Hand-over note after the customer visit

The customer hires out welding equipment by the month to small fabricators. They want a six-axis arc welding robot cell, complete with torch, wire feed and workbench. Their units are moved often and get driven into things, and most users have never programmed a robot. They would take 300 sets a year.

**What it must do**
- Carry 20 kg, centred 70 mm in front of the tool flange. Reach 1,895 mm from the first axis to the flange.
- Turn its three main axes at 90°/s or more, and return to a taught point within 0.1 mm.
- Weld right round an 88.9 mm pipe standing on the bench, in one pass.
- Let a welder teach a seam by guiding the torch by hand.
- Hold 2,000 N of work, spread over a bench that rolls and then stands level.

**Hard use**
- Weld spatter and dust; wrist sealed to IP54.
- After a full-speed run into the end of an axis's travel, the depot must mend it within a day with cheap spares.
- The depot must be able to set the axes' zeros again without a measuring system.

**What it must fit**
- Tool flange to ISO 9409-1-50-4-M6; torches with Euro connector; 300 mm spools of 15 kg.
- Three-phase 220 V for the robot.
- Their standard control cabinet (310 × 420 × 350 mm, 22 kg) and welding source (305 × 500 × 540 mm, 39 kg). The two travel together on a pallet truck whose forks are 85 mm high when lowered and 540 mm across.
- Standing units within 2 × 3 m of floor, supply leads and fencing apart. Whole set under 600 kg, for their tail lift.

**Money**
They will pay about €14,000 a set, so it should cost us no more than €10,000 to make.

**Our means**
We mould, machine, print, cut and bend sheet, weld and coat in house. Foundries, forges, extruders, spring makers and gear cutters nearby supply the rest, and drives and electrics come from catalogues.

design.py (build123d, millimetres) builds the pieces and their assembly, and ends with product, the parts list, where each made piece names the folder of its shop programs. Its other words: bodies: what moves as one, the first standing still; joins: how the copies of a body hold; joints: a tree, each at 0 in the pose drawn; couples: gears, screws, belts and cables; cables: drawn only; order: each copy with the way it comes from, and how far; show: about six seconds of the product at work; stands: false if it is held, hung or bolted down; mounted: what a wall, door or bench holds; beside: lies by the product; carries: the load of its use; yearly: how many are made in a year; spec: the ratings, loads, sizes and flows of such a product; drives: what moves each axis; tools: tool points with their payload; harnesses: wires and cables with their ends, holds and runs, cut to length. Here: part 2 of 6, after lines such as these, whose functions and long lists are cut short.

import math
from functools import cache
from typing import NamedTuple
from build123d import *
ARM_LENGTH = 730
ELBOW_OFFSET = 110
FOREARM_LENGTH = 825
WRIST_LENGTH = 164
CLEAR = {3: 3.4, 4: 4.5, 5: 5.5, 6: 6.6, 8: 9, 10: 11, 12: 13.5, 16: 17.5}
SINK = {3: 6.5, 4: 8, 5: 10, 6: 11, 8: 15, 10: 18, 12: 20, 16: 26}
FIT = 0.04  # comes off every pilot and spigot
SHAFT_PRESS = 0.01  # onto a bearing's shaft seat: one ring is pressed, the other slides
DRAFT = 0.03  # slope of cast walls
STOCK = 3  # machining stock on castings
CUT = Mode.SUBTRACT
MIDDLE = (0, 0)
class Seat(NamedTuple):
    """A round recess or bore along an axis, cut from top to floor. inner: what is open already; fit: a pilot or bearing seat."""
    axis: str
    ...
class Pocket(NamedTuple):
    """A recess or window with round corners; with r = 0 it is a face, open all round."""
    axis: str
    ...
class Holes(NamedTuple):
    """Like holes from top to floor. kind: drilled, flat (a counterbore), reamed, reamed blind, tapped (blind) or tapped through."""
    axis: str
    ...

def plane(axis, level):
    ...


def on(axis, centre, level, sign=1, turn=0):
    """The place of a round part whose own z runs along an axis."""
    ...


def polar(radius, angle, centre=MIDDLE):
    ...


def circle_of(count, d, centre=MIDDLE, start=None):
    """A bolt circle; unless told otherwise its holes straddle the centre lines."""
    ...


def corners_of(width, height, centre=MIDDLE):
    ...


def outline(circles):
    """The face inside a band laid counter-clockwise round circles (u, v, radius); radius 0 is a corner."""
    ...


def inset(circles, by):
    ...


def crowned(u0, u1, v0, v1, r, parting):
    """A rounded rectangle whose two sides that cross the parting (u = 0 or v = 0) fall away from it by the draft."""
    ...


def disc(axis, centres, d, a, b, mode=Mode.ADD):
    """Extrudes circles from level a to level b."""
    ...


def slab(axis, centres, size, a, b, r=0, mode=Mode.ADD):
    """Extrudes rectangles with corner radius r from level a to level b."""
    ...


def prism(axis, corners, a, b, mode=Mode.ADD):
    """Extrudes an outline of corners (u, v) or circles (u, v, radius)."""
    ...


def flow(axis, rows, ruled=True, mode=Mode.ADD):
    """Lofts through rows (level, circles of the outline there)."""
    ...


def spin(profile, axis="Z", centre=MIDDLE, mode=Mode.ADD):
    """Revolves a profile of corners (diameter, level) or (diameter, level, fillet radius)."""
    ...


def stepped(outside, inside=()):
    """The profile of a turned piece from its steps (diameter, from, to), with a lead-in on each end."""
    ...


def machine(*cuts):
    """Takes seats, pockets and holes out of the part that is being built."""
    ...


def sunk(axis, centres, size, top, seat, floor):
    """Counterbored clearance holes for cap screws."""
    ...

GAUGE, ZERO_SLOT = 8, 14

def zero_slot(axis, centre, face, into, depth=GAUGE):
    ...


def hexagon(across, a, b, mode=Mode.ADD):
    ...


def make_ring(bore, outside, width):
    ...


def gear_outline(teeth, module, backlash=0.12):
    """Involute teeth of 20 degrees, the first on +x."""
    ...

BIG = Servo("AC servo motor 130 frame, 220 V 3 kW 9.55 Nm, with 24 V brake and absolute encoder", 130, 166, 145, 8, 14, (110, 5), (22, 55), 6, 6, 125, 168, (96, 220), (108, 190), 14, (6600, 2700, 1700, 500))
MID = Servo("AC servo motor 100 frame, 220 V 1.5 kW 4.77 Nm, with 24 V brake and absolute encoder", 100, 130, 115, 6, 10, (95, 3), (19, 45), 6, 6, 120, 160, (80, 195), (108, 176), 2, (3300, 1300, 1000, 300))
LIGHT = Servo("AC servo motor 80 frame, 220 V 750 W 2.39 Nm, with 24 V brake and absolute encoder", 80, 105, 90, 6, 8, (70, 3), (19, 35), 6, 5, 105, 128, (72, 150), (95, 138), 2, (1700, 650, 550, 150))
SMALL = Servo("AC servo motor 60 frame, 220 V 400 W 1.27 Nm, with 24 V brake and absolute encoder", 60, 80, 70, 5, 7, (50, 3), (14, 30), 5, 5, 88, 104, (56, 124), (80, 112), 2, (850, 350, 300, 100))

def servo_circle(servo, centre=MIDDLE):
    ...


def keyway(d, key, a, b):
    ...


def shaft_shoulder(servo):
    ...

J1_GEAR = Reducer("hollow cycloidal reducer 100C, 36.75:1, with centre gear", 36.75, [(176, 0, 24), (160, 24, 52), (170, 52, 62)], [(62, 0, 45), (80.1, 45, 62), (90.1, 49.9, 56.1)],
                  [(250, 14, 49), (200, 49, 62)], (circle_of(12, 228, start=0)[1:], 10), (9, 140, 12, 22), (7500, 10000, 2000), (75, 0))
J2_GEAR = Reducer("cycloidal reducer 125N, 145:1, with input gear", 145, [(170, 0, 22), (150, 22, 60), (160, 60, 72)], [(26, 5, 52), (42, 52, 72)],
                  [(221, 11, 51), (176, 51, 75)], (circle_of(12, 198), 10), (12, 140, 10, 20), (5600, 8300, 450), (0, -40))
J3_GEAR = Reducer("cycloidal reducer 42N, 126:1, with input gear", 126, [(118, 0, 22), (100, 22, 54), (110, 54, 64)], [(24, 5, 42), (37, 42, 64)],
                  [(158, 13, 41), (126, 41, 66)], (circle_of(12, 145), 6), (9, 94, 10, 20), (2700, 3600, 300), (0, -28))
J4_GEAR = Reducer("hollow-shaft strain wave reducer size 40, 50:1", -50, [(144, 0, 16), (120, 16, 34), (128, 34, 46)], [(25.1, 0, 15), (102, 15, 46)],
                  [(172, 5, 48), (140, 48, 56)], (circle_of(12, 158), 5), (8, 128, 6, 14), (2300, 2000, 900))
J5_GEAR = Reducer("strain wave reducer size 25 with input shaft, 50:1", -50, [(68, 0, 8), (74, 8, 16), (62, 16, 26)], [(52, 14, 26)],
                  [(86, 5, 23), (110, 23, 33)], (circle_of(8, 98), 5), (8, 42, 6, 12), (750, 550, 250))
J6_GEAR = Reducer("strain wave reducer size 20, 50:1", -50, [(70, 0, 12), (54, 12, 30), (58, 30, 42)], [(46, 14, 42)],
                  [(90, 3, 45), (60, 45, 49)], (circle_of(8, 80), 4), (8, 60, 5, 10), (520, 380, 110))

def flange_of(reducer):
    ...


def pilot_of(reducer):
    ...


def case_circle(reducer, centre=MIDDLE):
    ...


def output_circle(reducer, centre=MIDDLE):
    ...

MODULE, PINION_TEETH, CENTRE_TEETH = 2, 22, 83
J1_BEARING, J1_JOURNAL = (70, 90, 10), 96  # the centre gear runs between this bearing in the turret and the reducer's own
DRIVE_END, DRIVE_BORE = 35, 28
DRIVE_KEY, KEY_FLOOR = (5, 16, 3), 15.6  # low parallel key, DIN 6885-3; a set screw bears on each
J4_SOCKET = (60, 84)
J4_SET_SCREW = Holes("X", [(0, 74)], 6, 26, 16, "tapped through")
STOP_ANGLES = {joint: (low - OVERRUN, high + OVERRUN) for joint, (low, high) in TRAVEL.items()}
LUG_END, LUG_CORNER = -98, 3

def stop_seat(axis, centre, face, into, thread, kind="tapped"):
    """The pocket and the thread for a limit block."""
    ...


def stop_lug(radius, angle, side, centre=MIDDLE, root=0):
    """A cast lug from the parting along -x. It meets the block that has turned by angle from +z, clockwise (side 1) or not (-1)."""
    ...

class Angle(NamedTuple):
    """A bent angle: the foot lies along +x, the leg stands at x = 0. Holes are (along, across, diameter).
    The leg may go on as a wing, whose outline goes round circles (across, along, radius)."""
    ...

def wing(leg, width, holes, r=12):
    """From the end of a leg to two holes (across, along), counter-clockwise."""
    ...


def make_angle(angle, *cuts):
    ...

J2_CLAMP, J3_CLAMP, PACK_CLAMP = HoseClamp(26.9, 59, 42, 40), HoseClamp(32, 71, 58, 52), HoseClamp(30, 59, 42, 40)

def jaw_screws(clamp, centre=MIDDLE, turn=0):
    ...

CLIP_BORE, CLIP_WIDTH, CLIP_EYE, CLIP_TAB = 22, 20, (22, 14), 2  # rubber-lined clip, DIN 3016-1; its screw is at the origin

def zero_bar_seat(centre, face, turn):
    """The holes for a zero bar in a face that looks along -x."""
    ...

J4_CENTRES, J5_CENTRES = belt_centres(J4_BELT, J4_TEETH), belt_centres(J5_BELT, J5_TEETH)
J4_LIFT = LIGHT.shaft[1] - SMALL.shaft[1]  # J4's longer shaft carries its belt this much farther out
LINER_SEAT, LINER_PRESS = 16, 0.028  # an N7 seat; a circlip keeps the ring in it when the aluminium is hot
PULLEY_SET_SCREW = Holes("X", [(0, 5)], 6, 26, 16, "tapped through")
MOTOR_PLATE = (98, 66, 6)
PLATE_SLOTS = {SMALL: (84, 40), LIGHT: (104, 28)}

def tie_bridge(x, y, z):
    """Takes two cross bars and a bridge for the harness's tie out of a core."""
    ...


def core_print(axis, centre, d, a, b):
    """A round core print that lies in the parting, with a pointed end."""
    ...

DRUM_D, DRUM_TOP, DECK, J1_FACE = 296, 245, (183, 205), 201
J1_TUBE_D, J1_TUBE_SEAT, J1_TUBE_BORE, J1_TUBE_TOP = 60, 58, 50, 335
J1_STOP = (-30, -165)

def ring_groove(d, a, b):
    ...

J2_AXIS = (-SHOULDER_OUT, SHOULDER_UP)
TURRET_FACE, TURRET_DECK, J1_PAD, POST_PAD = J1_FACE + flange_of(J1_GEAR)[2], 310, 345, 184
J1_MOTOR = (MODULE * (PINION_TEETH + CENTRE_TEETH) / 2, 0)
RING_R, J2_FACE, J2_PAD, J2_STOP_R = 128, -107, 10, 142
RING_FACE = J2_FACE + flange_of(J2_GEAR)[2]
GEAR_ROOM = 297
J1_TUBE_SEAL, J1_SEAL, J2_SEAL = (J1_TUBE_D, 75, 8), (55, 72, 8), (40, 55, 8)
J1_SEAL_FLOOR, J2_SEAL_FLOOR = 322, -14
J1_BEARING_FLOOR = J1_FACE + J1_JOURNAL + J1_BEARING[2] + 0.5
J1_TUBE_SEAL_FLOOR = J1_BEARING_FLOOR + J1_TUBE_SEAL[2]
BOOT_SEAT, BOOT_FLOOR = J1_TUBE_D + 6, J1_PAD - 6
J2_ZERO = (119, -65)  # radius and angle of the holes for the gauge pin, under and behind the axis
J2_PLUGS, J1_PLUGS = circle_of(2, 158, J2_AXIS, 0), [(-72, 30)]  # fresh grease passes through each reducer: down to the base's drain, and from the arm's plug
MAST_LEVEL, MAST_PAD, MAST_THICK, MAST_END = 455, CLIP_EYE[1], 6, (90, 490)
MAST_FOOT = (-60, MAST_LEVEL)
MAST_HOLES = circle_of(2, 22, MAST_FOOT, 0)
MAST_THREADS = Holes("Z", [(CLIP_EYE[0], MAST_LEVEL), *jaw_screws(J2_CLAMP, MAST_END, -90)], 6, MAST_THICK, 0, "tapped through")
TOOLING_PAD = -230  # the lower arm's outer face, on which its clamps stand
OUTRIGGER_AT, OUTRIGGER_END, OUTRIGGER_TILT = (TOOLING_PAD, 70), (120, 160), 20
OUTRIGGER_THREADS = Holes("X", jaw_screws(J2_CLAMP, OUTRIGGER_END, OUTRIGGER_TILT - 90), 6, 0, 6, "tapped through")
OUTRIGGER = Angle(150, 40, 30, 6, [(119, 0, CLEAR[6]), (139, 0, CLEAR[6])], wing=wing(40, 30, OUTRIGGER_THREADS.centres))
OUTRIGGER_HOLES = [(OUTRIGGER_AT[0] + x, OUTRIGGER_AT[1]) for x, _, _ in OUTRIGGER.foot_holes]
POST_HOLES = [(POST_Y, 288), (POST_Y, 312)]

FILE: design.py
TURRET_CUTS = [
    Pocket("Z", (16, -24), (340, 350), TURRET_FACE - 6, TURRET_FACE),
    Seat("Z", MIDDLE, pilot_of(J1_GEAR), TURRET_FACE, TURRET_FACE + 16, 180, True),
    Seat("Z", MIDDLE, 100, GEAR_ROOM - STOCK, GEAR_ROOM + 1, 50),
    Seat("Z", MIDDLE, J1_TUBE_D + 4, GEAR_ROOM + 1, J1_PAD + 1, 50),
    Seat("Z", MIDDLE, J1_BEARING[1], GEAR_ROOM + 1, J1_BEARING_FLOOR, 60, True),
    Seat("Z", MIDDLE, J1_TUBE_SEAL[1], J1_BEARING_FLOOR, J1_TUBE_SEAL_FLOOR, 60, True),
    Holes("Z", case_circle(J1_GEAR), 10, TURRET_FACE, TURRET_FACE + 20, "tapped"),
    *stop_seat("Z", J1_STOP, TURRET_FACE, 1, 20),
    zero_slot("Z", (-DRUM_D / 2, 0), TURRET_FACE, 1),
    Pocket("Z", (117, 0), (160, 180), J1_PAD + 9, J1_PAD, 11),
    Seat("Z", J1_MOTOR, 62, J1_PAD, TURRET_FACE + 14),
    Seat("Z", J1_MOTOR, BIG.spigot[0], J1_PAD, J1_PAD - 6, 60, True),
    Seat("Z", J1_MOTOR, J1_SEAL[1], J1_PAD - 6, J1_SEAL_FLOOR, 60, True),
    Pocket("Z", (-125, OUTRIGGER_AT[1]), (104, 36), TURRET_DECK + 8, TURRET_DECK, 11),
    Holes("Z", servo_circle(BIG, J1_MOTOR), 8, J1_PAD, J1_PAD - 19, "tapped"),
    Holes("Z", OUTRIGGER_HOLES, 6, TURRET_DECK, TURRET_DECK - 15, "tapped"),
    Holes("Z", J1_PLUGS, 18, TURRET_DECK + 8, TURRET_DECK, "flat"),
    Holes("Z", J1_PLUGS, 10, TURRET_DECK, GEAR_ROOM - 2, "tapped through"),
    Seat("X", J2_AXIS, 2 * RING_R + 1, RING_FACE - STOCK, RING_FACE, 160),
    Seat("X", J2_AXIS, pilot_of(J2_GEAR), RING_FACE, RING_FACE + 26, 140, True),
    Holes("X", case_circle(J2_GEAR, J2_AXIS), 10, RING_FACE, RING_FACE + 21, "tapped"),
    Holes("X", [polar(*J2_ZERO, J2_AXIS)], GAUGE, RING_FACE, RING_FACE + 16, "reamed blind"),
    Pocket("X", (0, 298), (160, 120), POST_PAD + 6, POST_PAD),
    Pocket("X", J2_AXIS, (146, 146), J2_PAD + STOCK, J2_PAD, 11),
    Pocket("X", MAST_FOOT, (62, 40), MAST_PAD + STOCK, MAST_PAD, 11),
    Seat("X", J2_AXIS, 46, J2_PAD, -30),
    Seat("X", J2_AXIS, BIG.spigot[0], J2_PAD, J2_PAD - 6, 44, True),
    Seat("X", J2_AXIS, J2_SEAL[1], J2_PAD - 6, J2_SEAL_FLOOR, 44, True),
    Holes("X", servo_circle(BIG, J2_AXIS), 8, J2_PAD, J2_PAD - 19, "tapped"),
    Holes("X", MAST_HOLES, 6, MAST_PAD, MAST_PAD - 14, "tapped"),
    Holes("X", J2_PLUGS, 18, 1, -1, "flat"),
    Holes("X", J2_PLUGS, 10, -1, -31, "tapped through"),
    Holes("X", POST_HOLES, 10, POST_PAD, POST_PAD - 23, "tapped"),
]


def turret_pattern():
    """Parted at x = 0, the face of the shoulder ring, whose edge is therefore square."""
    upright = [(-62, 258, 12), (-38, 505, 26), (*J2_AXIS, RING_R), (-180, 258, 12)]
    under = TURRET_FACE - 5.5
    with BuildPart() as part:
        spin([(0, under - 5), (DRUM_D, under - 5), (DRUM_D, TURRET_DECK - 16, 20), (DRUM_D - 50, TURRET_DECK + 10), (0, TURRET_DECK + 10)])
        prism("Z", [(POST_PAD - 5, -62, 8), (POST_PAD - 5, 62, 8), (0, 75), (-20, 0, 28), (0, -75)], under - 5, J1_PAD + 10)  # gear housing
        prism("Y", [(0, under), (149, under + 3.5), (149, under + 30), (190, under + 31), (190, J1_PAD + 2), (0, J1_PAD + 7), (-190, J1_PAD + 2), (-190, under + 4.5)], -160, 160, Mode.INTERSECT)
        add(deck_slopes(), mode=CUT)
        flow("X", [(0, upright), (RING_FACE - STOCK, inset(upright, 2))])
        for pad, face in (([(*c, 14) for c in corners_of(106, 106, J2_AXIS)], J2_PAD), ([(*c, 12) for c in MAST_HOLES], MAST_PAD)):
            flow("X", [(0, inset(pad, -2)), (face + STOCK, pad)])
        for angle, side in zip(STOP_ANGLES["J2"], (1, -1)):
            stop_lug(J2_STOP_R, angle, side, J2_AXIS)
        pocket = [(-98, 352, 12), (-96, 372, 12), (-180, 350, 12), (-168, 292, 12), (-160, 292, 12)]  # lightening pockets
        flow("X", [(RING_FACE - STOCK, pocket), (-42, inset(pocket, 3))], mode=CUT)
        pocket = [(*c, 12) for c in corners_of(48, 20, (-12, 308))]
        flow("X", [(POST_PAD + STOCK, pocket), (148, inset(pocket, 3))], mode=CUT)
        spin([(0, -28), (166, -28, 4), (170, RING_FACE - STOCK), (0, RING_FACE - STOCK)], "X", J2_AXIS, CUT)
    return part.part


def deck_slopes():
    """What the draft takes off the deck round the gear housing."""
    with BuildPart() as part:
        prism("Y", [(0, TURRET_DECK + 6), (0, 330), (-160, 330), (-160, TURRET_DECK + 1)], -160, 160)
        mirror(about=Plane.YZ)
        prism("Z", [(POST_PAD - 5, -62, 8), (POST_PAD - 5, 62, 8), (0, 75), (-20, 0, 28), (0, -75)], 300, 340, CUT)
    return part.part


def turret_core():
    with BuildPart() as part:
        spin([(0, 170), (192, 215), (192, GEAR_ROOM - 1, 6), (0, GEAR_ROOM - 1)])
        core_print("Z", MIDDLE, 56, GEAR_ROOM - 5, BOOT_FLOOR)
        core_print("Z", MIDDLE, BOOT_SEAT, BOOT_FLOOR, J1_PAD + 20)
        disc("Z", J1_MOTOR, 54, TURRET_FACE + 18, J1_PAD - 6)
    return part.part


def turret_recess():
    recess = [(-105, 345, 16), (-100, 385, 16), (-212, 385, 16), (-195, 345, 16)]
    with BuildPart() as part:
        flow("X", [(25, inset(recess, 2)), (0, recess), (-28, inset(recess, 6))])
    return part.part


def make_turret():
    with BuildPart() as part:
        add(turret_pattern())
        add([turret_core(), turret_recess()], mode=CUT)
        machine(*TURRET_CUTS)
    return part.part


# J1's pinion, in its servo's coordinates
PINION_FACE, PINION_NECK, PINION_LAND = (52, 70), (38, 32, 52), 26  # a cone leads from the neck up to the seal's land
PINION = stepped([(J1_SEAL[0], shaft_shoulder(BIG), PINION_LAND), (MODULE * (PINION_TEETH + 2), PINION_LAND + 10, PINION_FACE[1])], [(BIG.shaft[0], shaft_shoulder(BIG), PINION_FACE[1])])
PINION_SCREW = PINION_FACE[1] + 3
PINION_WASHER = stepped([(BIG.shaft[0] - 0.2, BIG.shaft[1] + 3, PINION_FACE[1]), (30, PINION_FACE[1], PINION_SCREW)], [(CLEAR[BIG.end_screw], BIG.shaft[1] + 3, PINION_SCREW)])


def make_j1_pinion():
    with BuildPart() as part:
        extrude(Pos(0, 0, PINION_FACE[0]) * gear_outline(PINION_TEETH, MODULE), amount=PINION_FACE[1] - PINION_FACE[0], dir=(0, 0, 1))
        disc("Z", MIDDLE, *PINION_NECK)
        disc("Z", MIDDLE, J1_SEAL[0] + 2, 0, PINION_NECK[1])
        spin(PINION, mode=Mode.INTERSECT)
        keyway(BIG.shaft[0], BIG.key, 0, PINION_FACE[1])
    return part.part


def make_pinion_washer():
    with BuildPart() as part:
        spin(PINION_WASHER)
    return part.part


def make_cable_mast():
    clip, *clamp = MAST_THREADS.centres
    with BuildPart() as part:
        prism("Z", [(*c, 13) for c in (MAST_HOLES[1], clip, *clamp)], 0, MAST_THICK)
        disc("Z", MAST_HOLES, CLEAR[6], 0, MAST_THICK, CUT)
        machine(MAST_THREADS)
    return part.part


def make_turret_boot():
    """It keeps dust out of J1's tube, and touches the wires only under the mast's clip, where they turn with it."""
    top = MAST_LEVEL - CLIP_WIDTH / 2
    outside = [(BOOT_SEAT + 0.4, BOOT_FLOOR), (BOOT_SEAT + 0.4, BOOT_FLOOR + 14), (46, top - 32), (CLIP_BORE + 5, top - 16), (CLIP_BORE + 5, top)]
    with BuildPart() as part:
        spin(outside + [(d - 4, z) for d, z in reversed(outside)])
        slab("Z", (-BOOT_SEAT / 2, 0), (BOOT_SEAT, 0.3), BOOT_FLOOR, top, mode=CUT)  # this seam is glued round the finished harness
    return part.part


def make_cable_outrigger():
    return make_angle(OUTRIGGER, OUTRIGGER_THREADS)


@cache
def make_grease_plug():
    with BuildPart() as part:
        spin(stepped([(10, -8, 0), (14, 0, 4)]))
        hexagon(5, 0, 4, CUT)
    return part.part


# ---------------------------------------------------------------- lower arm: J2 at the origin, parted at y = 0
J3_AXIS, J3_FACE = (0, ARM_LENGTH), -101
ARM_WALL = 10
# height, outer side, inner side, half depth
ARM_ROWS = [(20, -204, -112, 104), (120, -218, -120, 82), (220, -228, -128, 66), (320, -228, -131, 59),
            (420, -221, -129, 55), (520, -207, -121, 53), (620, -186, -108, 56), (720, -161, -102, 70)]


class Boss(NamedTuple):
    centre: tuple
    d: int
    outer: int
    inner: int
    floor: int
    opening: int
    cover: int


BOSS_FACE = -98  # the casting lies on this and on the tooling pad in turn while it is milled
SHOULDER_BOSS = Boss(MIDDLE, 220, -210, BOSS_FACE, -127, 164, 196)
ELBOW_BOSS = Boss(J3_AXIS, 158, -168, BOSS_FACE, -117, 116, 144)
COVER_THICK = 4
J3_STOP_R, STOP_PAD = 113, -102
ARM_STOPS = [(0, J2_STOP_R), (0, ARM_LENGTH - J3_STOP_R)]
STOP_BLEND = ([(3, -13), (3, 13), (25, 30), (25, -20)], [(19, -13), (19, 13), (25, 20), (25, -18)])  # sections of J2's stop pad, which runs out into the arm
ARM_CLAMPS, ARM_CLAMP_TILTS = [(48, 282), (86, 340)], (-25, -55)  # they lean back, so that each loop always bows the same way
ARM_EARTH = Holes("X", [(0, 338)], 5, TOOLING_PAD + 1, TOOLING_PAD + 14, "tapped through")
EAR_THICK, EAR_HOLE = 20, polar(*J2_ZERO)
ARM_PLUGS = [((0, boss.centre[1] + gear.grease_way[1]), boss.floor, face) for boss, gear, face in ((SHOULDER_BOSS, J2_GEAR, J2_FACE), (ELBOW_BOSS, J3_GEAR, J3_FACE))]
FIXTURE = [(50, 108, (-213.5, -127.5)), (32, 648, (-177, -112.5))]  # y, z, and where the plugs sit that close these holes
FIXTURE_HOLES = [Holes("X", [(side * y, z) for y, z, _ in FIXTURE for side in (-1, 1)], 8, x, -155) for x in (-222, -100)]


def cover_circle(boss, centre=MIDDLE):
    return circle_of(6, (boss.opening + boss.cover) / 2, centre)


ARM_CUTS = [
    *(cut for boss in (SHOULDER_BOSS, ELBOW_BOSS) for cut in (
        Seat("X", boss.centre, boss.cover + 4, boss.outer - 12, boss.outer, boss.opening - 10),
        Seat("X", boss.centre, boss.opening, boss.outer, boss.outer + 14, boss.opening - 10),
        Seat("X", boss.centre, boss.opening - 2, boss.floor - STOCK, boss.floor),
        Holes("X", cover_circle(boss, boss.centre), 5, boss.outer, boss.outer + 14, "tapped through"))),
    *(cut for boss, gear, face in ((SHOULDER_BOSS, J2_GEAR, J2_FACE), (ELBOW_BOSS, J3_GEAR, J3_FACE)) for cut in (
        Seat("X", boss.centre, boss.d + 4, boss.inner + 6, boss.inner),
        Seat("X", boss.centre, gear.output[0][0], boss.inner, face, 0, True),
        Holes("X", output_circle(gear, boss.centre), CLEAR[10], face, boss.floor))),
    *(Holes("X", jaw_screws(*clamp), 6, TOOLING_PAD, TOOLING_PAD + 30, "tapped through") for clamp in zip((J2_CLAMP, J3_CLAMP), ARM_CLAMPS, ARM_CLAMP_TILTS)),
    Holes("X", ARM_EARTH.centres, 16, TOOLING_PAD, ARM_EARTH.top, "flat"),
    ARM_EARTH,
    *(Holes("X", [centre], 10, face, floor - STOCK, "tapped through") for centre, floor, face in ARM_PLUGS),
    zero_slot("X", (ELBOW_BOSS.d / 2 - 3, ARM_LENGTH), BOSS_FACE, -1),
    Holes("X", [EAR_HOLE], GAUGE, STOP_PAD, STOP_PAD - EAR_THICK, "reamed"),
    *stop_seat("X", ARM_STOPS[0], STOP_PAD, -1, 28, "tapped through"),
    *stop_seat("X", ARM_STOPS[1], STOP_PAD, -1, 16, "tapped through"),
]


def arm_beam(wall):
    flow("Z", [(z, crowned(x0 + wall, x1 - wall, wall - half, half - wall, 26 - wall, "v")) for z, x0, x1, half in ARM_ROWS], ruled=False)


def arm_boss(boss):
    r, outer, inner = boss.d / 2 + 1, boss.outer - 2, boss.inner + 2
    with BuildPart() as part:
        spin([(0, outer - 4), (boss.d, outer - 4, 14), (boss.d, inner + 4, 8), (0, inner + 4)], "X", boss.centre)
        prism("Z", [(inner, -r), (inner + DRAFT * r, 0), (inner, r), (outer, r), (outer - DRAFT * r, 0), (outer, -r)], boss.centre[1] - r, boss.centre[1] + r, Mode.INTERSECT)
    return part.part


def tooling_pad():
    """With the print of the core that forms its flat face; a fin behind it carries the conduit's clamps."""
    for thick, long, z, front, back in ((32, 200, 275, -40, 40), (36, 112, 321, -22, 114)):
        pad = [(*c, 6) for c in corners_of(thick, long, (TOOLING_PAD - 8, z))]
        flow("Y", [(front, inset(pad, 1.2)), (0, pad), (back, inset(pad, back / 32))])


def tooling_pad_core():
    with BuildPart() as part:
        tooling_pad()
        split(bisect_by=plane("X", TOOLING_PAD), keep=Keep.BOTTOM)
    return part.part


def lower_arm_pattern():
    with BuildPart() as part:
        arm_beam(0)
        tooling_pad()
        add([arm_boss(SHOULDER_BOSS), arm_boss(ELBOW_BOSS)])
        pad = [(*c, 3) for c in corners_of(10, 26, (STOP_PAD - 8, ARM_STOPS[1][1]))]
        flow("Y", [(-32, inset(pad, 1)), (0, pad), (32, inset(pad, 1))])
        pad, skirt = ([(STOP_PAD - back, J2_STOP_R + up, 3) for back, up in corners] for corners in STOP_BLEND)
        flow("Y", [(-43, inset(skirt, 1.5)), (-32, inset(pad, 1)), (0, pad), (32, inset(pad, 1)), (43, inset(skirt, 1.5))])
        ear = [(*c, 3) for c in corners_of(EAR_THICK - 6, 26, (STOP_PAD - EAR_THICK / 2, EAR_HOLE[1] + 5))]
        flow("Y", [(-3, inset(ear, 1)), (0, ear), (EAR_HOLE[0] + 10, inset(ear, 1.5))])
    return part.part


def lower_arm_prints():
    with BuildPart() as part:
        for boss in (SHOULDER_BOSS, ELBOW_BOSS):
            core_print("X", boss.centre, boss.opening - 2 * STOCK, boss.outer + 20, boss.outer - 50)
    return part.part


def lower_arm_core():
    with BuildPart() as part:
        arm_beam(ARM_WALL)
        for boss in (SHOULDER_BOSS, ELBOW_BOSS):
            d = boss.d - 2 * ARM_WALL
            disc("X", boss.centre, d - 12, boss.floor - STOCK - 1, 0, CUT)
            disc("X", boss.centre, boss.cover + 24, boss.outer + 12, -250, CUT)
            spin([(0, boss.outer + 12), (d, boss.outer + 12, 2), (d, boss.floor - STOCK, 5), (0, boss.floor - STOCK)], "X", boss.centre)
        add(lower_arm_prints())
    return part.part


def make_lower_arm():
    with BuildPart() as part:
        add(lower_arm_pattern())
        add([lower_arm_core(), tooling_pad_core()], mode=CUT)
        machine(*FIXTURE_HOLES, *ARM_CUTS)
    return part.part


def boss_cap(boss):
    with BuildPart() as part:
        disc("Z", MIDDLE, boss.cover, 0, COVER_THICK)
        disc("Z", cover_circle(boss), CLEAR[5], 0, COVER_THICK, CUT)
    return part.part


def make_shoulder_cap():
    return boss_cap(SHOULDER_BOSS)


def make_elbow_cap():
    return boss_cap(ELBOW_BOSS)


CONDUIT_D, GLAND_D, GLAND_HEIGHT, GLAND_BEND, GLAND_MOUTH, GLAND_FLANGE = 34.5, 42, 32, 24, 48, 5
GLAND_HOLES = circle_of(2, 60)


def make_flanged_gland():
    """An elbow of two shells, drawn as one, its mouth toward -x."""
    with BuildPart() as part:
        with BuildSketch(Plane.XY.offset(GLAND_HEIGHT - GLAND_BEND)):
            Circle(GLAND_D / 2)
            Circle(CONDUIT_D / 2, mode=CUT)
        revolve(axis=Axis((-GLAND_BEND, 0, GLAND_HEIGHT - GLAND_BEND), (0, -1, 0)), revolution_arc=90)
        add(on("X", (0, GLAND_HEIGHT), -GLAND_MOUTH) * make_ring(CONDUIT_D, GLAND_D + 2, GLAND_MOUTH - GLAND_BEND))
        disc("Z", MIDDLE, GLAND_D + 2, 0, GLAND_HEIGHT - GLAND_BEND)
        slab("Z", MIDDLE, (48, 74), 0, GLAND_FLANGE, 18)
        disc("Z", MIDDLE, CONDUIT_D, 0, GLAND_HEIGHT - GLAND_BEND, CUT)
        disc("Z", GLAND_HOLES, CLEAR[5], 0, GLAND_FLANGE, CUT)
    return part.part


# ---------------------------------------------------------------- elbow: J3 at the origin, parted at x = 0
J4_AXIS = (0, ELBOW_OFFSET)
BARREL_R, BARREL_END, SIDE_FACE = 91, -92, 142
J4_FACE, REAR_FACE, TOP_PAD = -240, 100, 268
NOSE_FACE = J4_FACE + flange_of(J4_GEAR)[2]
ELBOW_WALL, END_WALL, NOSE_WALL = 8, 14, 20
J3_CASE_BACK = J3_FACE + flange_of(J3_GEAR)[2]
J3_SHOULDER, J3_PAD, J3_SEAL, J3_SEAL_FLOOR = J3_CASE_BACK + 10, -5, (35, 47, 7), -24
CARTRIDGE = (159, 132)
PLINTH = [(0, 0, 88), (44, 45, 55), (-52, 143, 42)]
HAUNCH = [(0, 0, BARREL_R), (44, 45, 58), (-91, 120, 91)]  # the plinth where it runs into the J4 housing
COVER_CROWN = [(2, 8, 66), (38, 42, 42), (-44, 116, 30)]
ELBOW_COVER_SCREWS, SCALLOP_ANGLES = [(-74, -24), (-81, 84), (-12, 149), (88, 45), (44, -64)], (198, 182, 51, 0, 305)
J4_MOTOR = (0, ELBOW_OFFSET + J4_CENTRES)
J4_BEARING = (DRIVE_END, 47, 7)
REAR_COVER_SCREWS = [(-40, 50), (40, 50), (74, 198), (-74, 198)]
REAR_PASS, ELBOW_BAR, FRONT_BAR = (56, 132), (45, 142), (-82, 146)  # the harnesses are tied to these bars, clear of the J4 drive tube
J3_VENT = (-20, 0)
TEACH_SOCKET, TEACH_PAD = (-128, 122), -90
TEACH_SCREWS = corners_of(20, 20, TEACH_SOCKET)
ELBOW_GLAND, GLAND_PAD = (-62, 160), -94
GLAND_SCREWS = [(ELBOW_GLAND[0] + u, ELBOW_GLAND[1] + v) for u, v in GLAND_HOLES]
NOSE_PAD, J4_ZERO_BAR = -92, (NOSE_FACE + 8, ELBOW_OFFSET)  # a pad on the left of the nose carries the zero bar and the conduit's stay
STAY_AT, STAY_END = (-171, 92), (-330, TOOLING_PAD - J3_CLAMP.height / 2)  # y and z of its heel; y and x of its clamp
STAY_THREADS = Holes("X", jaw_screws(J3_CLAMP, (STAY_AT[0] - STAY_END[0], NOSE_PAD - STAY_END[1]), -90), 6, 0, 5, "tapped through")
STAY = Angle(32, 30, 38, 5, [(23, side * 10, CLEAR[6]) for side in (-1, 1)], wing=wing(30, 38, STAY_THREADS.centres))
STAY_HOLES = [(STAY_AT[0] + y, STAY_AT[1] - z) for z, y, _ in STAY.foot_holes]
FEEDER_SCREWS = corners_of(56, 80, (0, -20))
NOSE_BOSSES = [(Pos(0, -148, 215) * Rot(40, 0, 0), 28), (on("X", (-178, 114), 89), 14)]  # on its ridge and on its right


def gable(top, half, shoulder, belly):
    """A section of the J4 housing: a ridge, two shoulders and a round belly."""
    return [(half - 30, shoulder, 30), (32, top - 17.2, 16), (0, top - 16, 16), (-32, top - 17.2, 16), (30 - half, shoulder, 30), (0, belly, half - 1)]


def nose(r):
    return [(*polar(3, angle, J4_AXIS), r - 3) for angle in (0, 50, 90, 130, 180, 270)]


REAR_SECTION = gable(254, 85, 192, ELBOW_OFFSET)
ELBOW_ROWS = [(NOSE_FACE - 5.5, nose(89)), (-165, nose(91)), (-80, gable(TOP_PAD + STOCK, 89, 180, 70)), (38, gable(TOP_PAD + STOCK, 89, 186, 80)), (REAR_FACE + 5.5, REAR_SECTION)]
GUSSET = [(-62, (-130, 22), -20), (0, (-166, 18), -34), (50, (-160, 42), -23), (84, (-149, 96), 15), (104, (-99, 98), 43)]  # between nose and barrel: x, front corner, foot
ELBOW_CUTS = [
    Pocket("X", (10, 48), (230, 290), SIDE_FACE + 6, SIDE_FACE),
    Holes("X", ELBOW_COVER_SCREWS, 5, SIDE_FACE, SIDE_FACE - 10, "tapped"),
    Seat("X", MIDDLE, 2 * BARREL_R + 4, LUG_END, BARREL_END, 140),
    Seat("X", MIDDLE, CARTRIDGE[0] + 6, BARREL_END, BARREL_END + 16, 140),
    Seat("X", MIDDLE, CARTRIDGE[0], BARREL_END + 16, J3_SHOULDER, 120, True),
    Seat("X", MIDDLE, CARTRIDGE[1] + 1, J3_SHOULDER, J3_SHOULDER + 17, 120),
    Seat("X", ELBOW_GLAND, 88, GLAND_PAD - STOCK, GLAND_PAD),
    Seat("X", ELBOW_GLAND, 36, GLAND_PAD, -68),
    Seat("X", TEACH_SOCKET, 44, TEACH_PAD - STOCK, TEACH_PAD),
    Seat("X", TEACH_SOCKET, 18, TEACH_PAD, -66),
    Pocket("X", (STAY_AT[0] - 4, STAY_AT[1]), (58, 84), NOSE_PAD - STOCK, NOSE_PAD, 8.5),
    zero_slot("X", (BARREL_R - 5, 0), BARREL_END, 1),
    Holes("X", TEACH_SCREWS, 3, TEACH_PAD, -67, "tapped through"),
    Holes("X", case_circle(J3_GEAR), 6, J3_SHOULDER, J3_SHOULDER + 17, "tapped through"),
    Holes("X", GLAND_SCREWS, 5, GLAND_PAD, -70, "tapped through"),
    Holes("X", STAY_HOLES, 6, NOSE_PAD, NOSE_PAD + 13, "tapped"),
    *zero_bar_seat(J4_ZERO_BAR, NOSE_PAD, 0),
    Pocket("Y", J4_AXIS, (190, 190), NOSE_FACE - 6, NOSE_FACE),
    Seat("Y", J4_AXIS, pilot_of(J4_GEAR), NOSE_FACE, NOSE_FACE + NOSE_WALL + 1, 128, True),
    Holes("Y", case_circle(J4_GEAR, J4_AXIS), 5, NOSE_FACE, NOSE_FACE + 15, "tapped"),
    Pocket("Y", (0, 140), (200, 240), REAR_FACE + 6, REAR_FACE),
    Seat("Y", J4_AXIS, 43, REAR_FACE, REAR_FACE - END_WALL - 1),
    Seat("Y", J4_AXIS, J4_BEARING[1], REAR_FACE, REAR_FACE - J4_BEARING[2] - 1, 40, True),
    Seat("Y", REAR_PASS, 30, REAR_FACE, REAR_FACE - END_WALL - 1),
    Pocket("Y", J4_MOTOR, (LIGHT.square + 8,) * 2, REAR_FACE, REAR_FACE - END_WALL - 1, 8.5),
    Holes("Y", [J3_VENT], 16, REAR_FACE, 76, "flat"),
    Holes("Y", corners_of(*PLATE_SLOTS[LIGHT], J4_MOTOR) + REAR_COVER_SCREWS, 5, REAR_FACE, REAR_FACE - 10, "tapped"),
    Pocket("Z", (0, -20), (110, 150), TOP_PAD + STOCK + 1, TOP_PAD),
    Holes("Z", FEEDER_SCREWS, 8, TOP_PAD, TOP_PAD - 20, "tapped through"),
]


def between(first, last, share):
    return [tuple(a + (b - a) * share for a, b in zip(*pair)) for pair in zip(first, last)]


def haunch(first, last, x):
    flow("X", [(x * k / 4, between(first, last, k / 4)) for k in range(5)], ruled=False)


def cast_boss(d):
    with BuildPart() as part:
        spin([(0, -5), (d + 3, -5), (d, 3, 2), (0, 4)])
    return part.part


def elbow_housing_pattern():
    with BuildPart() as part:
        flow("Y", ELBOW_ROWS)
        for angle, side in zip(STOP_ANGLES["J3"], (-1, 1)):
            stop_lug(J3_STOP_R, 180 - angle, side, root=18)
        prism("Z", crowned(-100, 100, ELBOW_ROWS[0][0] + 0.2, ELBOW_ROWS[-1][0] - 0.2, 0, "u"), -100, 300, Mode.INTERSECT)
        spin([(0, 0), (2 * BARREL_R, 0), (2 * BARREL_R - 5, BARREL_END - STOCK), (0, BARREL_END - STOCK)], "X")
        haunch(HAUNCH, PLINTH, SIDE_FACE + STOCK)
        haunch(HAUNCH, [(0, 0, 82), (38, 50, 46), (-88, 112, 52)], -78)
        flow("X", [(x, [(*front, 4), (-84, low, 4), (-83, 146 - abs(x) / 10, 4), (front[0] + 2, 145 - abs(x) / 10, 4)]) for x, front, low in GUSSET])
        spin([(0, -60), (86, -60), (80, GLAND_PAD - STOCK), (0, GLAND_PAD - STOCK)], "X", ELBOW_GLAND)
        spin([(0, -62), (44, -62), (38, TEACH_PAD - STOCK), (0, TEACH_PAD - STOCK)], "X", TEACH_SOCKET)
        add([place * cast_boss(d) for place, d in NOSE_BOSSES])
        pad = [(*c, 3) for c in corners_of(34, 62, STAY_AT)]
        flow("X", [(-66, inset(pad, -1)), (NOSE_PAD - STOCK, pad)])
    return part.part


def elbow_housing_prints():
    with BuildPart() as part:
        flow("X", [(SIDE_FACE - END_WALL - 5, inset(PLINTH, 19)), (SIDE_FACE + 30, inset(PLINTH, 21))])
        spin([(0, J3_SHOULDER - STOCK), (CARTRIDGE[0] - 5, J3_SHOULDER - STOCK), (CARTRIDGE[0] - 10, BARREL_END - 35), (0, BARREL_END - 35)], "X")
        core_print("Y", J4_AXIS, pilot_of(J4_GEAR) - 2 * STOCK, NOSE_FACE + NOSE_WALL + 6, NOSE_FACE - 35)
    return part.part


def plinth_room():
    with BuildPart() as part:
        haunch(inset(HAUNCH, ELBOW_WALL), inset(PLINTH, ELBOW_WALL), SIDE_FACE + STOCK)
        slab("X", (REAR_FACE - END_WALL - 150, 60), (300, 320), 0, SIDE_FACE - END_WALL, mode=Mode.INTERSECT)
    return part.part

def elbow_housing_core():
    with BuildPart() as part:
        flow("Y", [(y, inset(section, ELBOW_WALL + 1)) for y, section in ELBOW_ROWS])
        slab("Y", (0, TOP_PAD - END_WALL - 150), (200, 300), NOSE_FACE + NOSE_WALL, REAR_FACE - END_WALL, mode=Mode.INTERSECT)
        disc("X", MIDDLE, 2 * BARREL_R - 6, J3_SHOULDER + 16, -100, CUT)
        disc("X", MIDDLE, 2 * (PLINTH[0][2] - ELBOW_WALL) + 3, J3_SHOULDER + 16, 20)
        disc("X", MIDDLE, CARTRIDGE[1] - 5, J3_SHOULDER - 5, 0)
        add(plinth_room())
        add(elbow_housing_prints())
        tie_bridge(REAR_PASS[0], *ELBOW_BAR)
        disc("X", FRONT_BAR, 10, -100, SIDE_FACE, CUT)
    return part.part


def make_elbow_housing():
    with BuildPart() as part:
        add(elbow_housing_pattern())
        add(elbow_housing_core(), mode=CUT)
        machine(*ELBOW_CUTS)
    return part.part


def make_conduit_stay():
    return make_angle(STAY, STAY_THREADS)


ELBOW_COVER_DEPTH, ELBOW_COVER_WALL = 94, 3.4
ELBOW_COVER_FROM = SIDE_FACE + 0.1  # the allowance of its trimmed rim
ELBOW_COVER_HOLES = Holes("Z", ELBOW_COVER_SCREWS, CLEAR[5], ELBOW_COVER_WALL, 0)


def elbow_cover_form(wall, foot=0):
    """The cover's outside less a wall, with a scallop for each screw, down to foot."""
    top = ELBOW_COVER_DEPTH - wall
    with BuildPart() as part:
        flow("Z", [(z, inset(between(PLINTH, COVER_CROWN, z / ELBOW_COVER_DEPTH), wall)) for z in (foot, top)])
        fillet(part.edges().group_by(Axis.Z)[-1], 20 - wall)
        for centre, angle in zip(ELBOW_COVER_SCREWS, SCALLOP_ANGLES):
            scallop = [(*centre, 7 + wall), (*polar(60, angle, centre), 47 + wall)]
            flow("Z", [(ELBOW_COVER_WALL - wall, scallop), (top + 5, inset(scallop, -5.5))], mode=CUT)
            if not wall:
                fillet(part.edges(Select.NEW), 3.3)
    return part.part


def make_elbow_cover():
    with BuildPart() as part:
        add(elbow_cover_form(0))
        add(elbow_cover_form(ELBOW_COVER_WALL, -5), mode=CUT)
        machine(ELBOW_COVER_HOLES)
    return part.part


TEACH_MOUTH, TEACH_BACK, TEACH_FLANGE = 14, -10, 3


def make_teach_socket():
    with BuildPart() as part:
        slab("Z", MIDDLE, (26, 26), 0, TEACH_FLANGE, 3)
        disc("Z", MIDDLE, 15, TEACH_BACK, TEACH_MOUTH)
        disc("Z", corners_of(20, 20), CLEAR[3], 0, TEACH_FLANGE, CUT)
    return part.part


# The J3 cartridge's flange, with levels along J3
J3_FLANGE = stepped([(CARTRIDGE[0] - 0.16, J3_CASE_BACK, J3_SHOULDER), (CARTRIDGE[1], J3_SHOULDER, J3_PAD)],
                    [(pilot_of(J3_GEAR), J3_CASE_BACK, -32), (40, -32, J3_SEAL_FLOOR), (J3_SEAL[1], J3_SEAL_FLOOR, J3_PAD - 4), (MID.spigot[0], J3_PAD - 4, J3_PAD)])
VENT_SEAT = Holes("X", [J3_VENT[::-1]], 18, CARTRIDGE[1] / 2, CARTRIDGE[1] / 2 - 1, "flat")  # spot face for the pipe's sealing ring
VENT_HOLE = Holes("X", VENT_SEAT.centres, 10, VENT_SEAT.floor, 48, "tapped through")  # a pipe leads the old grease out of the elbow
VENT_PIPE = (14, 34)
J3_FLANGE_CUTS = [Holes("Z", servo_circle(MID), MID.screw, J3_PAD, J3_PAD - 17, "tapped"), Holes("Z", [(46, 0)], 12, -32, J3_VENT[0] + 7, "flat"),
                  Holes("Z", case_circle(J3_GEAR), CLEAR[6], J3_CASE_BACK, J3_SHOULDER), VENT_SEAT, VENT_HOLE]


def make_j3_motor_flange():
    with BuildPart() as part:
        spin(J3_FLANGE)
        machine(*J3_FLANGE_CUTS)
    return part.part


VENT_PIPE_END = Holes("Z", [MIDDLE], 10, VENT_PIPE[1], VENT_PIPE[1] - 10, "tapped through")


def make_vent_pipe():
    with BuildPart() as part:
        spin(stepped([(10, -8, 0), (VENT_PIPE[0], 0, VENT_PIPE[1])], [(6, -8, VENT_PIPE[1])]))
        hexagon(6, -8, VENT_PIPE_END.floor, CUT)
        machine(VENT_PIPE_END)
    return part.part


# J4's tubes, with levels along J4
DRIVE_FROM, DRIVE_TO = J4_FACE + J4_SOCKET[0], REAR_FACE + J4_LIFT + LINER_SEAT - 1
DRIVE_SLIP = DRIVE_END - FIT
DRIVE_TUBE = stepped([(DRIVE_SLIP, DRIVE_FROM, DRIVE_FROM + 26), (40, DRIVE_FROM + 26, REAR_FACE - J4_BEARING[2]),
                      (DRIVE_END + SHAFT_PRESS, REAR_FACE - J4_BEARING[2], REAR_FACE - 0.5), (DRIVE_SLIP, REAR_FACE, DRIVE_TO)], [(DRIVE_BORE, DRIVE_FROM, DRIVE_TO)])
KEY_LEVELS = (J4_FACE + J4_SET_SCREW.centres[0][1], REAR_FACE + J4_LIFT + PULLEY_SET_SCREW.centres[0][1])
DRIVE_TUBE_CUTS = [Pocket("X", (0, level), DRIVE_KEY[:2], DRIVE_END / 2, KEY_FLOOR, 2.4) for level in KEY_LEVELS]
LINER = (25, 1.5, 377)
LINER_BORE = LINER[0] - 2 * LINER[1]
LINER_END = (LINER[0] - FIT, LINER[2] - 20, LINER[2])  # ground for its bearing


def make_j4_drive_tube():
    with BuildPart() as part:
        spin(DRIVE_TUBE)
        machine(*DRIVE_TUBE_CUTS)
    return part.part


def make_j4_cable_tube():
    with BuildPart() as part:
        add(make_ring(LINER_BORE, LINER[0], LINER[2]))
        ring_groove(*LINER_END)
    return part.part


@cache
def make_edge_bush():
    with BuildPart() as part:
        spin([(LINER_BORE - 1, -10), (LINER_BORE + 0.1, -9), (LINER_BORE + 0.1, 0), (LINER[0] - 0.4, 0), (LINER[0] - 0.4, 3), (LINER_BORE - 2, 3, 2), (LINER_BORE - 2, -8)])
    return part.part


# The belt cover behind the elbow
REAR_CUP = [(31, 118, 48), (45, 207, 22), (28, 224, 22), (-28, 224, 22), (-45, 207, 22), (-31, 118, 48)]
REAR_COVER_DEPTH, REAR_COVER_FLANGE, REAR_COVER_WALL = 96, 8, 5
REAR_COVER_SEAT, SPOT_FACE, SPOT_FACE_OUT = REAR_COVER_FLANGE - 1, 30, 10.2  # the spot faces stand outboard of the screws, clear of the wall
REAR_COVER_CUTS = [Pocket("Z", (0, 140), (180, 240), -6, 0), Holes("Z", REAR_COVER_SCREWS, CLEAR[5], 0, REAR_COVER_FLANGE),
                   *(Seat("Z", (x + math.copysign(SPOT_FACE_OUT, x), y), SPOT_FACE, REAR_COVER_FLANGE + 1, REAR_COVER_SEAT) for x, y in REAR_COVER_SCREWS)]


def cup(circles, depth, r, taper, core=False):
    """The outside of a cast cover, or its core with the print."""
    with BuildPart() as part:
        extrude(Pos(0, 0, -STOCK) * outline(circles), amount=depth + STOCK, taper=taper)
        fillet(part.edges().group_by(Axis.Z)[-1], r)
        if core:
            flow("Z", [(-STOCK, circles), (-28, inset(circles, 2))])
    return part.part


def rear_cover_core():
    return cup(inset(REAR_CUP, REAR_COVER_WALL), REAR_COVER_DEPTH - REAR_COVER_WALL, 10, 2, True)


def rear_cover_pattern():
    with BuildPart() as part:
        flow("Z", [(-STOCK, REAR_SECTION), (REAR_COVER_FLANGE, inset(REAR_SECTION, 1))])
        add(cup(REAR_CUP, REAR_COVER_DEPTH, 15, 2))
    return part.part


def make_rear_cover():
    with BuildPart() as part:
        add(rear_cover_pattern())
        add(rear_cover_core(), mode=CUT)
        machine(*REAR_COVER_CUTS)
    return part.part


# ---------------------------------------------------------------- forearm: J4 is its y axis, parted at x = 0
NECK_END, NECK_FLOOR, NECK_SPIGOT = -300, -286, 60
NECK_SCREWS, NECK_DOWEL = circle_of(8, 82), (-41, 0)  # the dowel carries J4's zero on from the neck to the fork
NECK_SEAT = J4_FACE - 14
NECK = [(NECK_SPIGOT - 1, NECK_END - 4), (NECK_SPIGOT - FIT, NECK_END - 3.5), (NECK_SPIGOT - FIT, NECK_END), (110, NECK_END), (113, NECK_END + 8), (124, NECK_END + 20), (162, NECK_SEAT - 5),
        (168, NECK_SEAT + 1), (168, J4_FACE + 2.5), (167, J4_FACE + 3), (J4_GEAR.output[0][0] + 1, J4_FACE + 3), (J4_GEAR.output[0][0], J4_FACE + 2.5), (J4_GEAR.output[0][0], J4_FACE),
        (98, J4_FACE), (98, NECK_FLOOR), (44, NECK_FLOOR), (44, NECK_END - 3.5), (45, NECK_END - 4)]
NECK_CUTS = [Holes("Z", output_circle(J4_GEAR), SINK[6], NECK_END + 10, NECK_SEAT, "flat"), Holes("Z", output_circle(J4_GEAR), CLEAR[6], NECK_SEAT, J4_FACE),
             Holes("Z", NECK_SCREWS, CLEAR[8], NECK_END, NECK_FLOOR), Holes("Z", [NECK_DOWEL], 6, NECK_END, NECK_FLOOR, "reamed"), zero_slot("Z", (-84, 0), J4_FACE + 3, -1, 12)]


def make_forearm_neck():
    with BuildPart() as part:
        spin(NECK)
        machine(*NECK_CUTS)
    return part.part


J5_AXIS = (-FOREARM_LENGTH, 0)
J5_MOTOR = (J5_CENTRES - FOREARM_LENGTH, 0)
HEAD = [(-636, 0, 65), (*J5_AXIS, 76)]
TUBE_ROWS = [(NECK_END + 5, 55.2, 55), (-380, 55.2, 55), (-460, 56, 55), (-540, 62, 56), (-620, 74, 58)]  # level, half width, half height
BELT_SIDE, CABLE_SIDE, WEB, CHEEK, SLOT_END = 101, -82, 70, 52, -722
BODY_HALF, J5_FACE = 50, 47
BEVEL = (4, 8)  # depth and width of the bevels where the cheeks meet the wrist
RIM, FORK_WALL = 10, 7
J5_BEARING = (50, 80, 10)
J5_ZERO = 58  # with the wrist straight, a 6 mm gauge pin goes through the cheek into the wrist body at this radius
J5_GAUGE_HOLE = Holes("X", [polar(J5_ZERO, 180, J5_AXIS)], 6, -WEB - 2, -CHEEK, "reamed")
SIDE_COVER_SCREWS = [polar(r - RIM / 2, a, (y, z)) for (y, z, r), angles in zip(HEAD, ((-80, 0, 80), (75, 145, 215, 285))) for a in angles]
FORK_WINDOW, FORK_TIE, FORK_BAR = (-630, 0), (-704, -10), (-18, -520, -10)
FORK_CUTS = [
    Pocket("X", (-736, 0), (340, 164), BELT_SIDE + 6, BELT_SIDE),
    Seat("X", J5_AXIS, 116, WEB + STOCK, WEB, 70),
    Seat("X", J5_AXIS, pilot_of(J5_GEAR), WEB, CHEEK - 1, 70, True),
    Pocket("X", J5_MOTOR, (MOTOR_PLATE[1] + 8, MOTOR_PLATE[0] + 3), WEB + STOCK, WEB, 10.5),
    Pocket("X", J5_MOTOR, (72, 66), WEB, WEB - 13, 8.5),
    Holes("X", case_circle(J5_GEAR, J5_AXIS), 5, WEB, CHEEK, "tapped through"),
    Holes("X", corners_of(*PLATE_SLOTS[SMALL][::-1], J5_MOTOR), 5, WEB, WEB - 12, "tapped through"),
    Holes("X", SIDE_COVER_SCREWS, 4, BELT_SIDE, BELT_SIDE - 10, "tapped"),
    Pocket("X", (-736, 0), (340, 164), CABLE_SIDE - STOCK, CABLE_SIDE),
    Seat("X", J5_AXIS, 96, -WEB - STOCK, -WEB, 60),
    Seat("X", J5_AXIS, J5_BEARING[1] - 3, -WEB, 1 - CHEEK, 60),
    Seat("X", J5_AXIS, J5_BEARING[1], -WEB, J5_BEARING[2] + 1 - WEB, 70, True),
    Seat("X", FORK_TIE, 38, -WEB - STOCK, -WEB),
    Pocket("X", FORK_WINDOW, (88, 68), -WEB - STOCK, 13 - WEB, 26),
    Holes("X", SIDE_COVER_SCREWS, 4, CABLE_SIDE, CABLE_SIDE + 10, "tapped"),
    Holes("X", [FORK_TIE], 4, -WEB, 12 - WEB, "tapped through"),
    J5_GAUGE_HOLE,
    Pocket("Y", MIDDLE, (116, 116), NECK_END + 6.5, NECK_END),
    Seat("Y", MIDDLE, NECK_SPIGOT, NECK_END, NECK_END - 17, 50, True),
    Holes("Y", NECK_SCREWS, 8, NECK_END, NECK_END - 16, "tapped through"),
    Holes("Y", [NECK_DOWEL], 6, NECK_END, NECK_END - 10, "reamed blind"),
]


def fork_tube(wall):
    sections = []
    for y, wide, high in TUBE_ROWS:
        with BuildSketch(plane("Y", y)) as section:
            Ellipse(wide - wall, high - wall)
        sections.append(section.sketch.face())
    loft(sections)


def fork_pattern():
    with BuildPart() as part:
        flow("X", [(CABLE_SIDE - STOCK, HEAD), (0, inset(HEAD, -2.5)), (BELT_SIDE + STOCK, HEAD)])
        fork_tube(0)
        for side in (-1, 1):
            prism("Z", [(0, NECK_END + 4.8), (60 * side, NECK_END + STOCK), (60 * side, NECK_END + 6), (0, NECK_END + 6)][::side], -60, 60, CUT)  # draft of the end
        for face, web in ((BELT_SIDE + STOCK, WEB + 2), (CABLE_SIDE - STOCK, -WEB - 2)):
            flow("X", [(face, inset(HEAD, RIM)), (web, inset(HEAD, RIM + 1))], mode=CUT)
    return part.part


def fork_print():
    with BuildPart() as part:
        core_print("Y", MIDDLE, NECK_SPIGOT - 2 * STOCK, NECK_END - 30, NECK_END + 70)
        spin([(0, 0), (56, 0), (50, BELT_SIDE), (0, BELT_SIDE)], "X", J5_MOTOR)
    return part.part


def fork_core():
    with BuildPart() as part:
        fork_tube(FORK_WALL)
        prism("X", inset(HEAD, FORK_WALL - 1), -WEB, WEB)
        slab("Z", (0, (NECK_END - 16 + SLOT_END + 8) / 2), (2 * WEB - 24, NECK_END - 16 - SLOT_END - 8), -90, 90, 6, Mode.INTERSECT)
        add(fork_print())
        tie_bridge(*FORK_BAR)
    return part.part


def fork_slot_core():
    slot = [(*c, 20) for c in corners_of(176, 190, (SLOT_END - 108, 0))]
    with BuildPart() as part:
        flow("X", [(-CHEEK - BEVEL[1], inset(slot, 2)), (0, slot), (CHEEK + BEVEL[1], inset(slot, 2))])
        for side in (-1, 1):
            flow("X", [(side * CHEEK, inset(HEAD, BEVEL[0])), (side * (CHEEK + BEVEL[1]), HEAD)], mode=CUT)
        spin([(0, CABLE_SIDE), (68, CABLE_SIDE), (75, 0), (68, BELT_SIDE), (0, BELT_SIDE)], "X", J5_AXIS)
    return part.part


def make_forearm_fork():
    with BuildPart() as part:
        add(fork_pattern())
        add([fork_core(), fork_slot_core()], mode=CUT)
        machine(*FORK_CUTS)
    return part.part


GAUGE_PLUG, GAUGE_PLUG_HEAD = (J5_GAUGE_HOLE.d + 0.4, 8), (9, 3)  # it shuts the gauge hole against dust and spray


def make_gauge_plug():
    with BuildPart() as part:
        spin(stepped([(GAUGE_PLUG[0], -GAUGE_PLUG[1], 0), (GAUGE_PLUG_HEAD[0], 0, GAUGE_PLUG_HEAD[1])]))
    return part.part


SIDE_COVER_DEPTH, SIDE_COVER_SEAT = 24, 4  # its rim and the wrist plate go on with a bead of silicone
SIDE_COVER_CUTS = [Pocket("Z", (-736, 0), (340, 164), -6, 0), Holes("Z", SIDE_COVER_SCREWS, CLEAR[4], SIDE_COVER_DEPTH, 0),
                   Holes("Z", SIDE_COVER_SCREWS, 14, SIDE_COVER_DEPTH, SIDE_COVER_SEAT, "flat")]


def side_cover_pattern():
    return cup(HEAD, SIDE_COVER_DEPTH, 7, 3)


def side_cover_core():
    with BuildPart() as part:
        add(cup(inset(HEAD, 6), SIDE_COVER_DEPTH - 4.5, 3, 3, True))
        for centre in SIDE_COVER_SCREWS:
            spin([(0, -30), (26, -30), (22, -STOCK), (24, SIDE_COVER_DEPTH), (0, SIDE_COVER_DEPTH)], "Z", centre, CUT)  # bosses
    return part.part


@cache
def make_side_cover():
    with BuildPart() as part:
        add(side_cover_pattern())
        add(side_cover_core(), mode=CUT)
        machine(*SIDE_COVER_CUTS)
    return part.part


# ---------------------------------------------------------------- wrist: J5 is its x axis, the tool hangs along -z
WRIST_R, BODY_FOOT, BODY_DEPTH, PLATE_UNDER = 76, -90, 112, -105
J6_FACE = PLATE_UNDER - flange_of(J6_GEAR)[2]
J6_SEAL, J6_SEAL_FLOOR = (22, 35, 6), -95
BODY_SEAT, TRUNNION_SPIGOT = 37, 56
TRUNNION_SCREWS = circle_of(4, 66)
WRIST_PAD = (62, [(-65, -51, 3.5), (-61.5, -65, 3.5)])  # length and section of the raised pad on its front
WRIST_PLATE_SCREWS, WRIST_DOWEL, WRIST_DOWELS = corners_of(82, 92), (5, 16), [(20, 47), (-20, -47)]
WRIST_CUTS = [
    Pocket("X", (0, -8), (160, 176), BODY_HALF + 6, BODY_HALF),
    Seat("X", MIDDLE, J5_GEAR.output[0][0], BODY_HALF, J5_FACE, 0, True),
    Holes("X", output_circle(J5_GEAR), CLEAR[6], J5_FACE, BODY_SEAT - 2),
    Pocket("X", (0, -8), (160, 176), -BODY_HALF - STOCK, -BODY_HALF),
    Seat("X", MIDDLE, TRUNNION_SPIGOT, -BODY_HALF, -39, 44, True),
    Seat("X", MIDDLE, TRUNNION_SPIGOT - 2, BODY_SEAT - STOCK, BODY_SEAT),
    Holes("X", TRUNNION_SCREWS, 4, -BODY_HALF, -40, "tapped through"),
    Holes("X", [(0, -J5_ZERO)], 6, -BODY_HALF, 5 - BODY_HALF, "reamed blind"),
    Pocket("Z", MIDDLE, (110, 124), BODY_FOOT - 5, BODY_FOOT),
    Holes("Z", WRIST_PLATE_SCREWS, 6, BODY_FOOT, BODY_FOOT + 14, "tapped"),
    Holes("Z", WRIST_DOWELS, 5, BODY_FOOT, BODY_FOOT + 9, "reamed blind"),
]


def wrist_body_pattern():
    side, section = BODY_HALF + STOCK, [(0, 0, WRIST_R), (4 - BODY_DEPTH / 2, BODY_FOOT + 1, 4), (BODY_DEPTH / 2 - 4, BODY_FOOT + 1, 4)]
    with BuildPart() as part:
        edge = [(0, 0, WRIST_R - BEVEL[0] - 1), *inset(section[1:], 0.2)]
        flow("X", [(-side, edge), (BEVEL[1] - side, section), (0, inset(section, -1.2)), (side - BEVEL[1], section), (side, edge)])
        long, pad = WRIST_PAD
        flow("X", [(-long / 2, inset(pad, 2.5)), (3 - long / 2, pad), (0, inset(pad, -0.9)), (long / 2 - 3, pad), (long / 2, inset(pad, 2.5))])
    return part.part


def wrist_body_core():
    with BuildPart() as part:
        spin([(0, -80), (48, -80), (51, -40), (2 * WRIST_R - 14, -40, 6), (2 * WRIST_R - 14, 40, 6), (84, 40), (76, BODY_SEAT - 2), (0, BODY_SEAT - 2)], "X")
        flow("Z", [(-40, crowned(-37, 35, -37, 37, 8, "u")), (BODY_FOOT - 25, crowned(-37, 35, -37, 37, 8, "u")), (BODY_FOOT - 45, crowned(-2, 2, -30, 30, 1, "u"))])
        prism("Z", crowned(-12, 12, 20, 50, 4, "u"), -30, BODY_FOOT - 1)  # the J6 servo goes in with its plugs on
    return part.part


def make_wrist_body():
    with BuildPart() as part:
        add(wrist_body_pattern())
        add(wrist_body_core(), mode=CUT)
        machine(*WRIST_CUTS)
    return part.part


# The trunnion's levels count outward from the middle of the wrist
TRUNNION_FLANGE, TRUNNION_END, TRUNNION_BORE = BODY_HALF + 5, 84, 40
TRUNNION = stepped([(TRUNNION_SPIGOT - FIT, BODY_HALF - 3, BODY_HALF), (75, BODY_HALF, TRUNNION_FLANGE), (56, TRUNNION_FLANGE, WEB - J5_BEARING[2]),
                    (J5_BEARING[0] + SHAFT_PRESS, WEB - J5_BEARING[2], WEB + 5), (48, WEB + 7, TRUNNION_END)],
                   [(TRUNNION_BORE + 8, BODY_HALF - 3, BODY_HALF - 2), (TRUNNION_BORE, BODY_HALF + 5, TRUNNION_END)])
TRUNNION_TIE = Holes("X", [(0, TRUNNION_END - 5)], 4, 24, TRUNNION_BORE / 2 - 1)  # the J6 harness is tied to the rim here
CIRCLIP_GROOVE = (47, WEB, WEB + 2.15)
TRUNNION_CUTS = [Holes("Z", TRUNNION_SCREWS, CLEAR[4], BODY_HALF, TRUNNION_FLANGE)]


def make_trunnion():
    with BuildPart() as part:
        spin(TRUNNION)
        ring_groove(*CIRCLIP_GROOVE)
        machine(*TRUNNION_CUTS, TRUNNION_TIE)
    return part.part


J6_ZERO_BAR = (0, (PLATE_UNDER + BODY_FOOT) / 2)
WRIST_PLATE_CUTS = [
    Seat("Z", MIDDLE, 30, PLATE_UNDER, BODY_FOOT + 0.5),
    Seat("Z", MIDDLE, pilot_of(J6_GEAR), PLATE_UNDER, PLATE_UNDER + 4.2, 28, True),
    Seat("Z", MIDDLE, J6_SEAL[1], PLATE_UNDER + 4.2, J6_SEAL_FLOOR, 28, True),
    Holes("Z", case_circle(J6_GEAR), 4, PLATE_UNDER, PLATE_UNDER + 10, "tapped"),
    *sunk("Z", WRIST_PLATE_SCREWS, 6, PLATE_UNDER, PLATE_UNDER + 7, BODY_FOOT),
    Holes("Z", WRIST_DOWELS, 5, PLATE_UNDER, BODY_FOOT, "reamed"),
    Seat("Z", MIDDLE, SMALL.spigot[0], BODY_FOOT, BODY_FOOT - 3.2, 28, True),
    Holes("Z", servo_circle(SMALL), SMALL.screw, BODY_FOOT, BODY_FOOT - 10.5, "tapped"),
    *zero_bar_seat(J6_ZERO_BAR, -BODY_HALF, 90),
]


def make_wrist_plate():
    with BuildPart() as part:
        slab("Z", MIDDLE, (2 * BODY_HALF, BODY_DEPTH), PLATE_UNDER, BODY_FOOT, 4)
        machine(*WRIST_PLATE_CUTS)
    return part.part


# ISO 9409-1-50-4-M6
FLANGE_D, FLANGE_PILOT, FLANGE_SCREWS, FLANGE_DOWEL = 86, 31.5, circle_of(4, 50), (25, 0)
FLANGE_SEAT = 6 - WRIST_LENGTH
TOOL_FLANGE = stepped([(FLANGE_D, -WRIST_LENGTH, J6_FACE + 2)], [(FLANGE_PILOT, -WRIST_LENGTH, J6_FACE), (J6_GEAR.output[0][0], J6_FACE, J6_FACE + 2)])
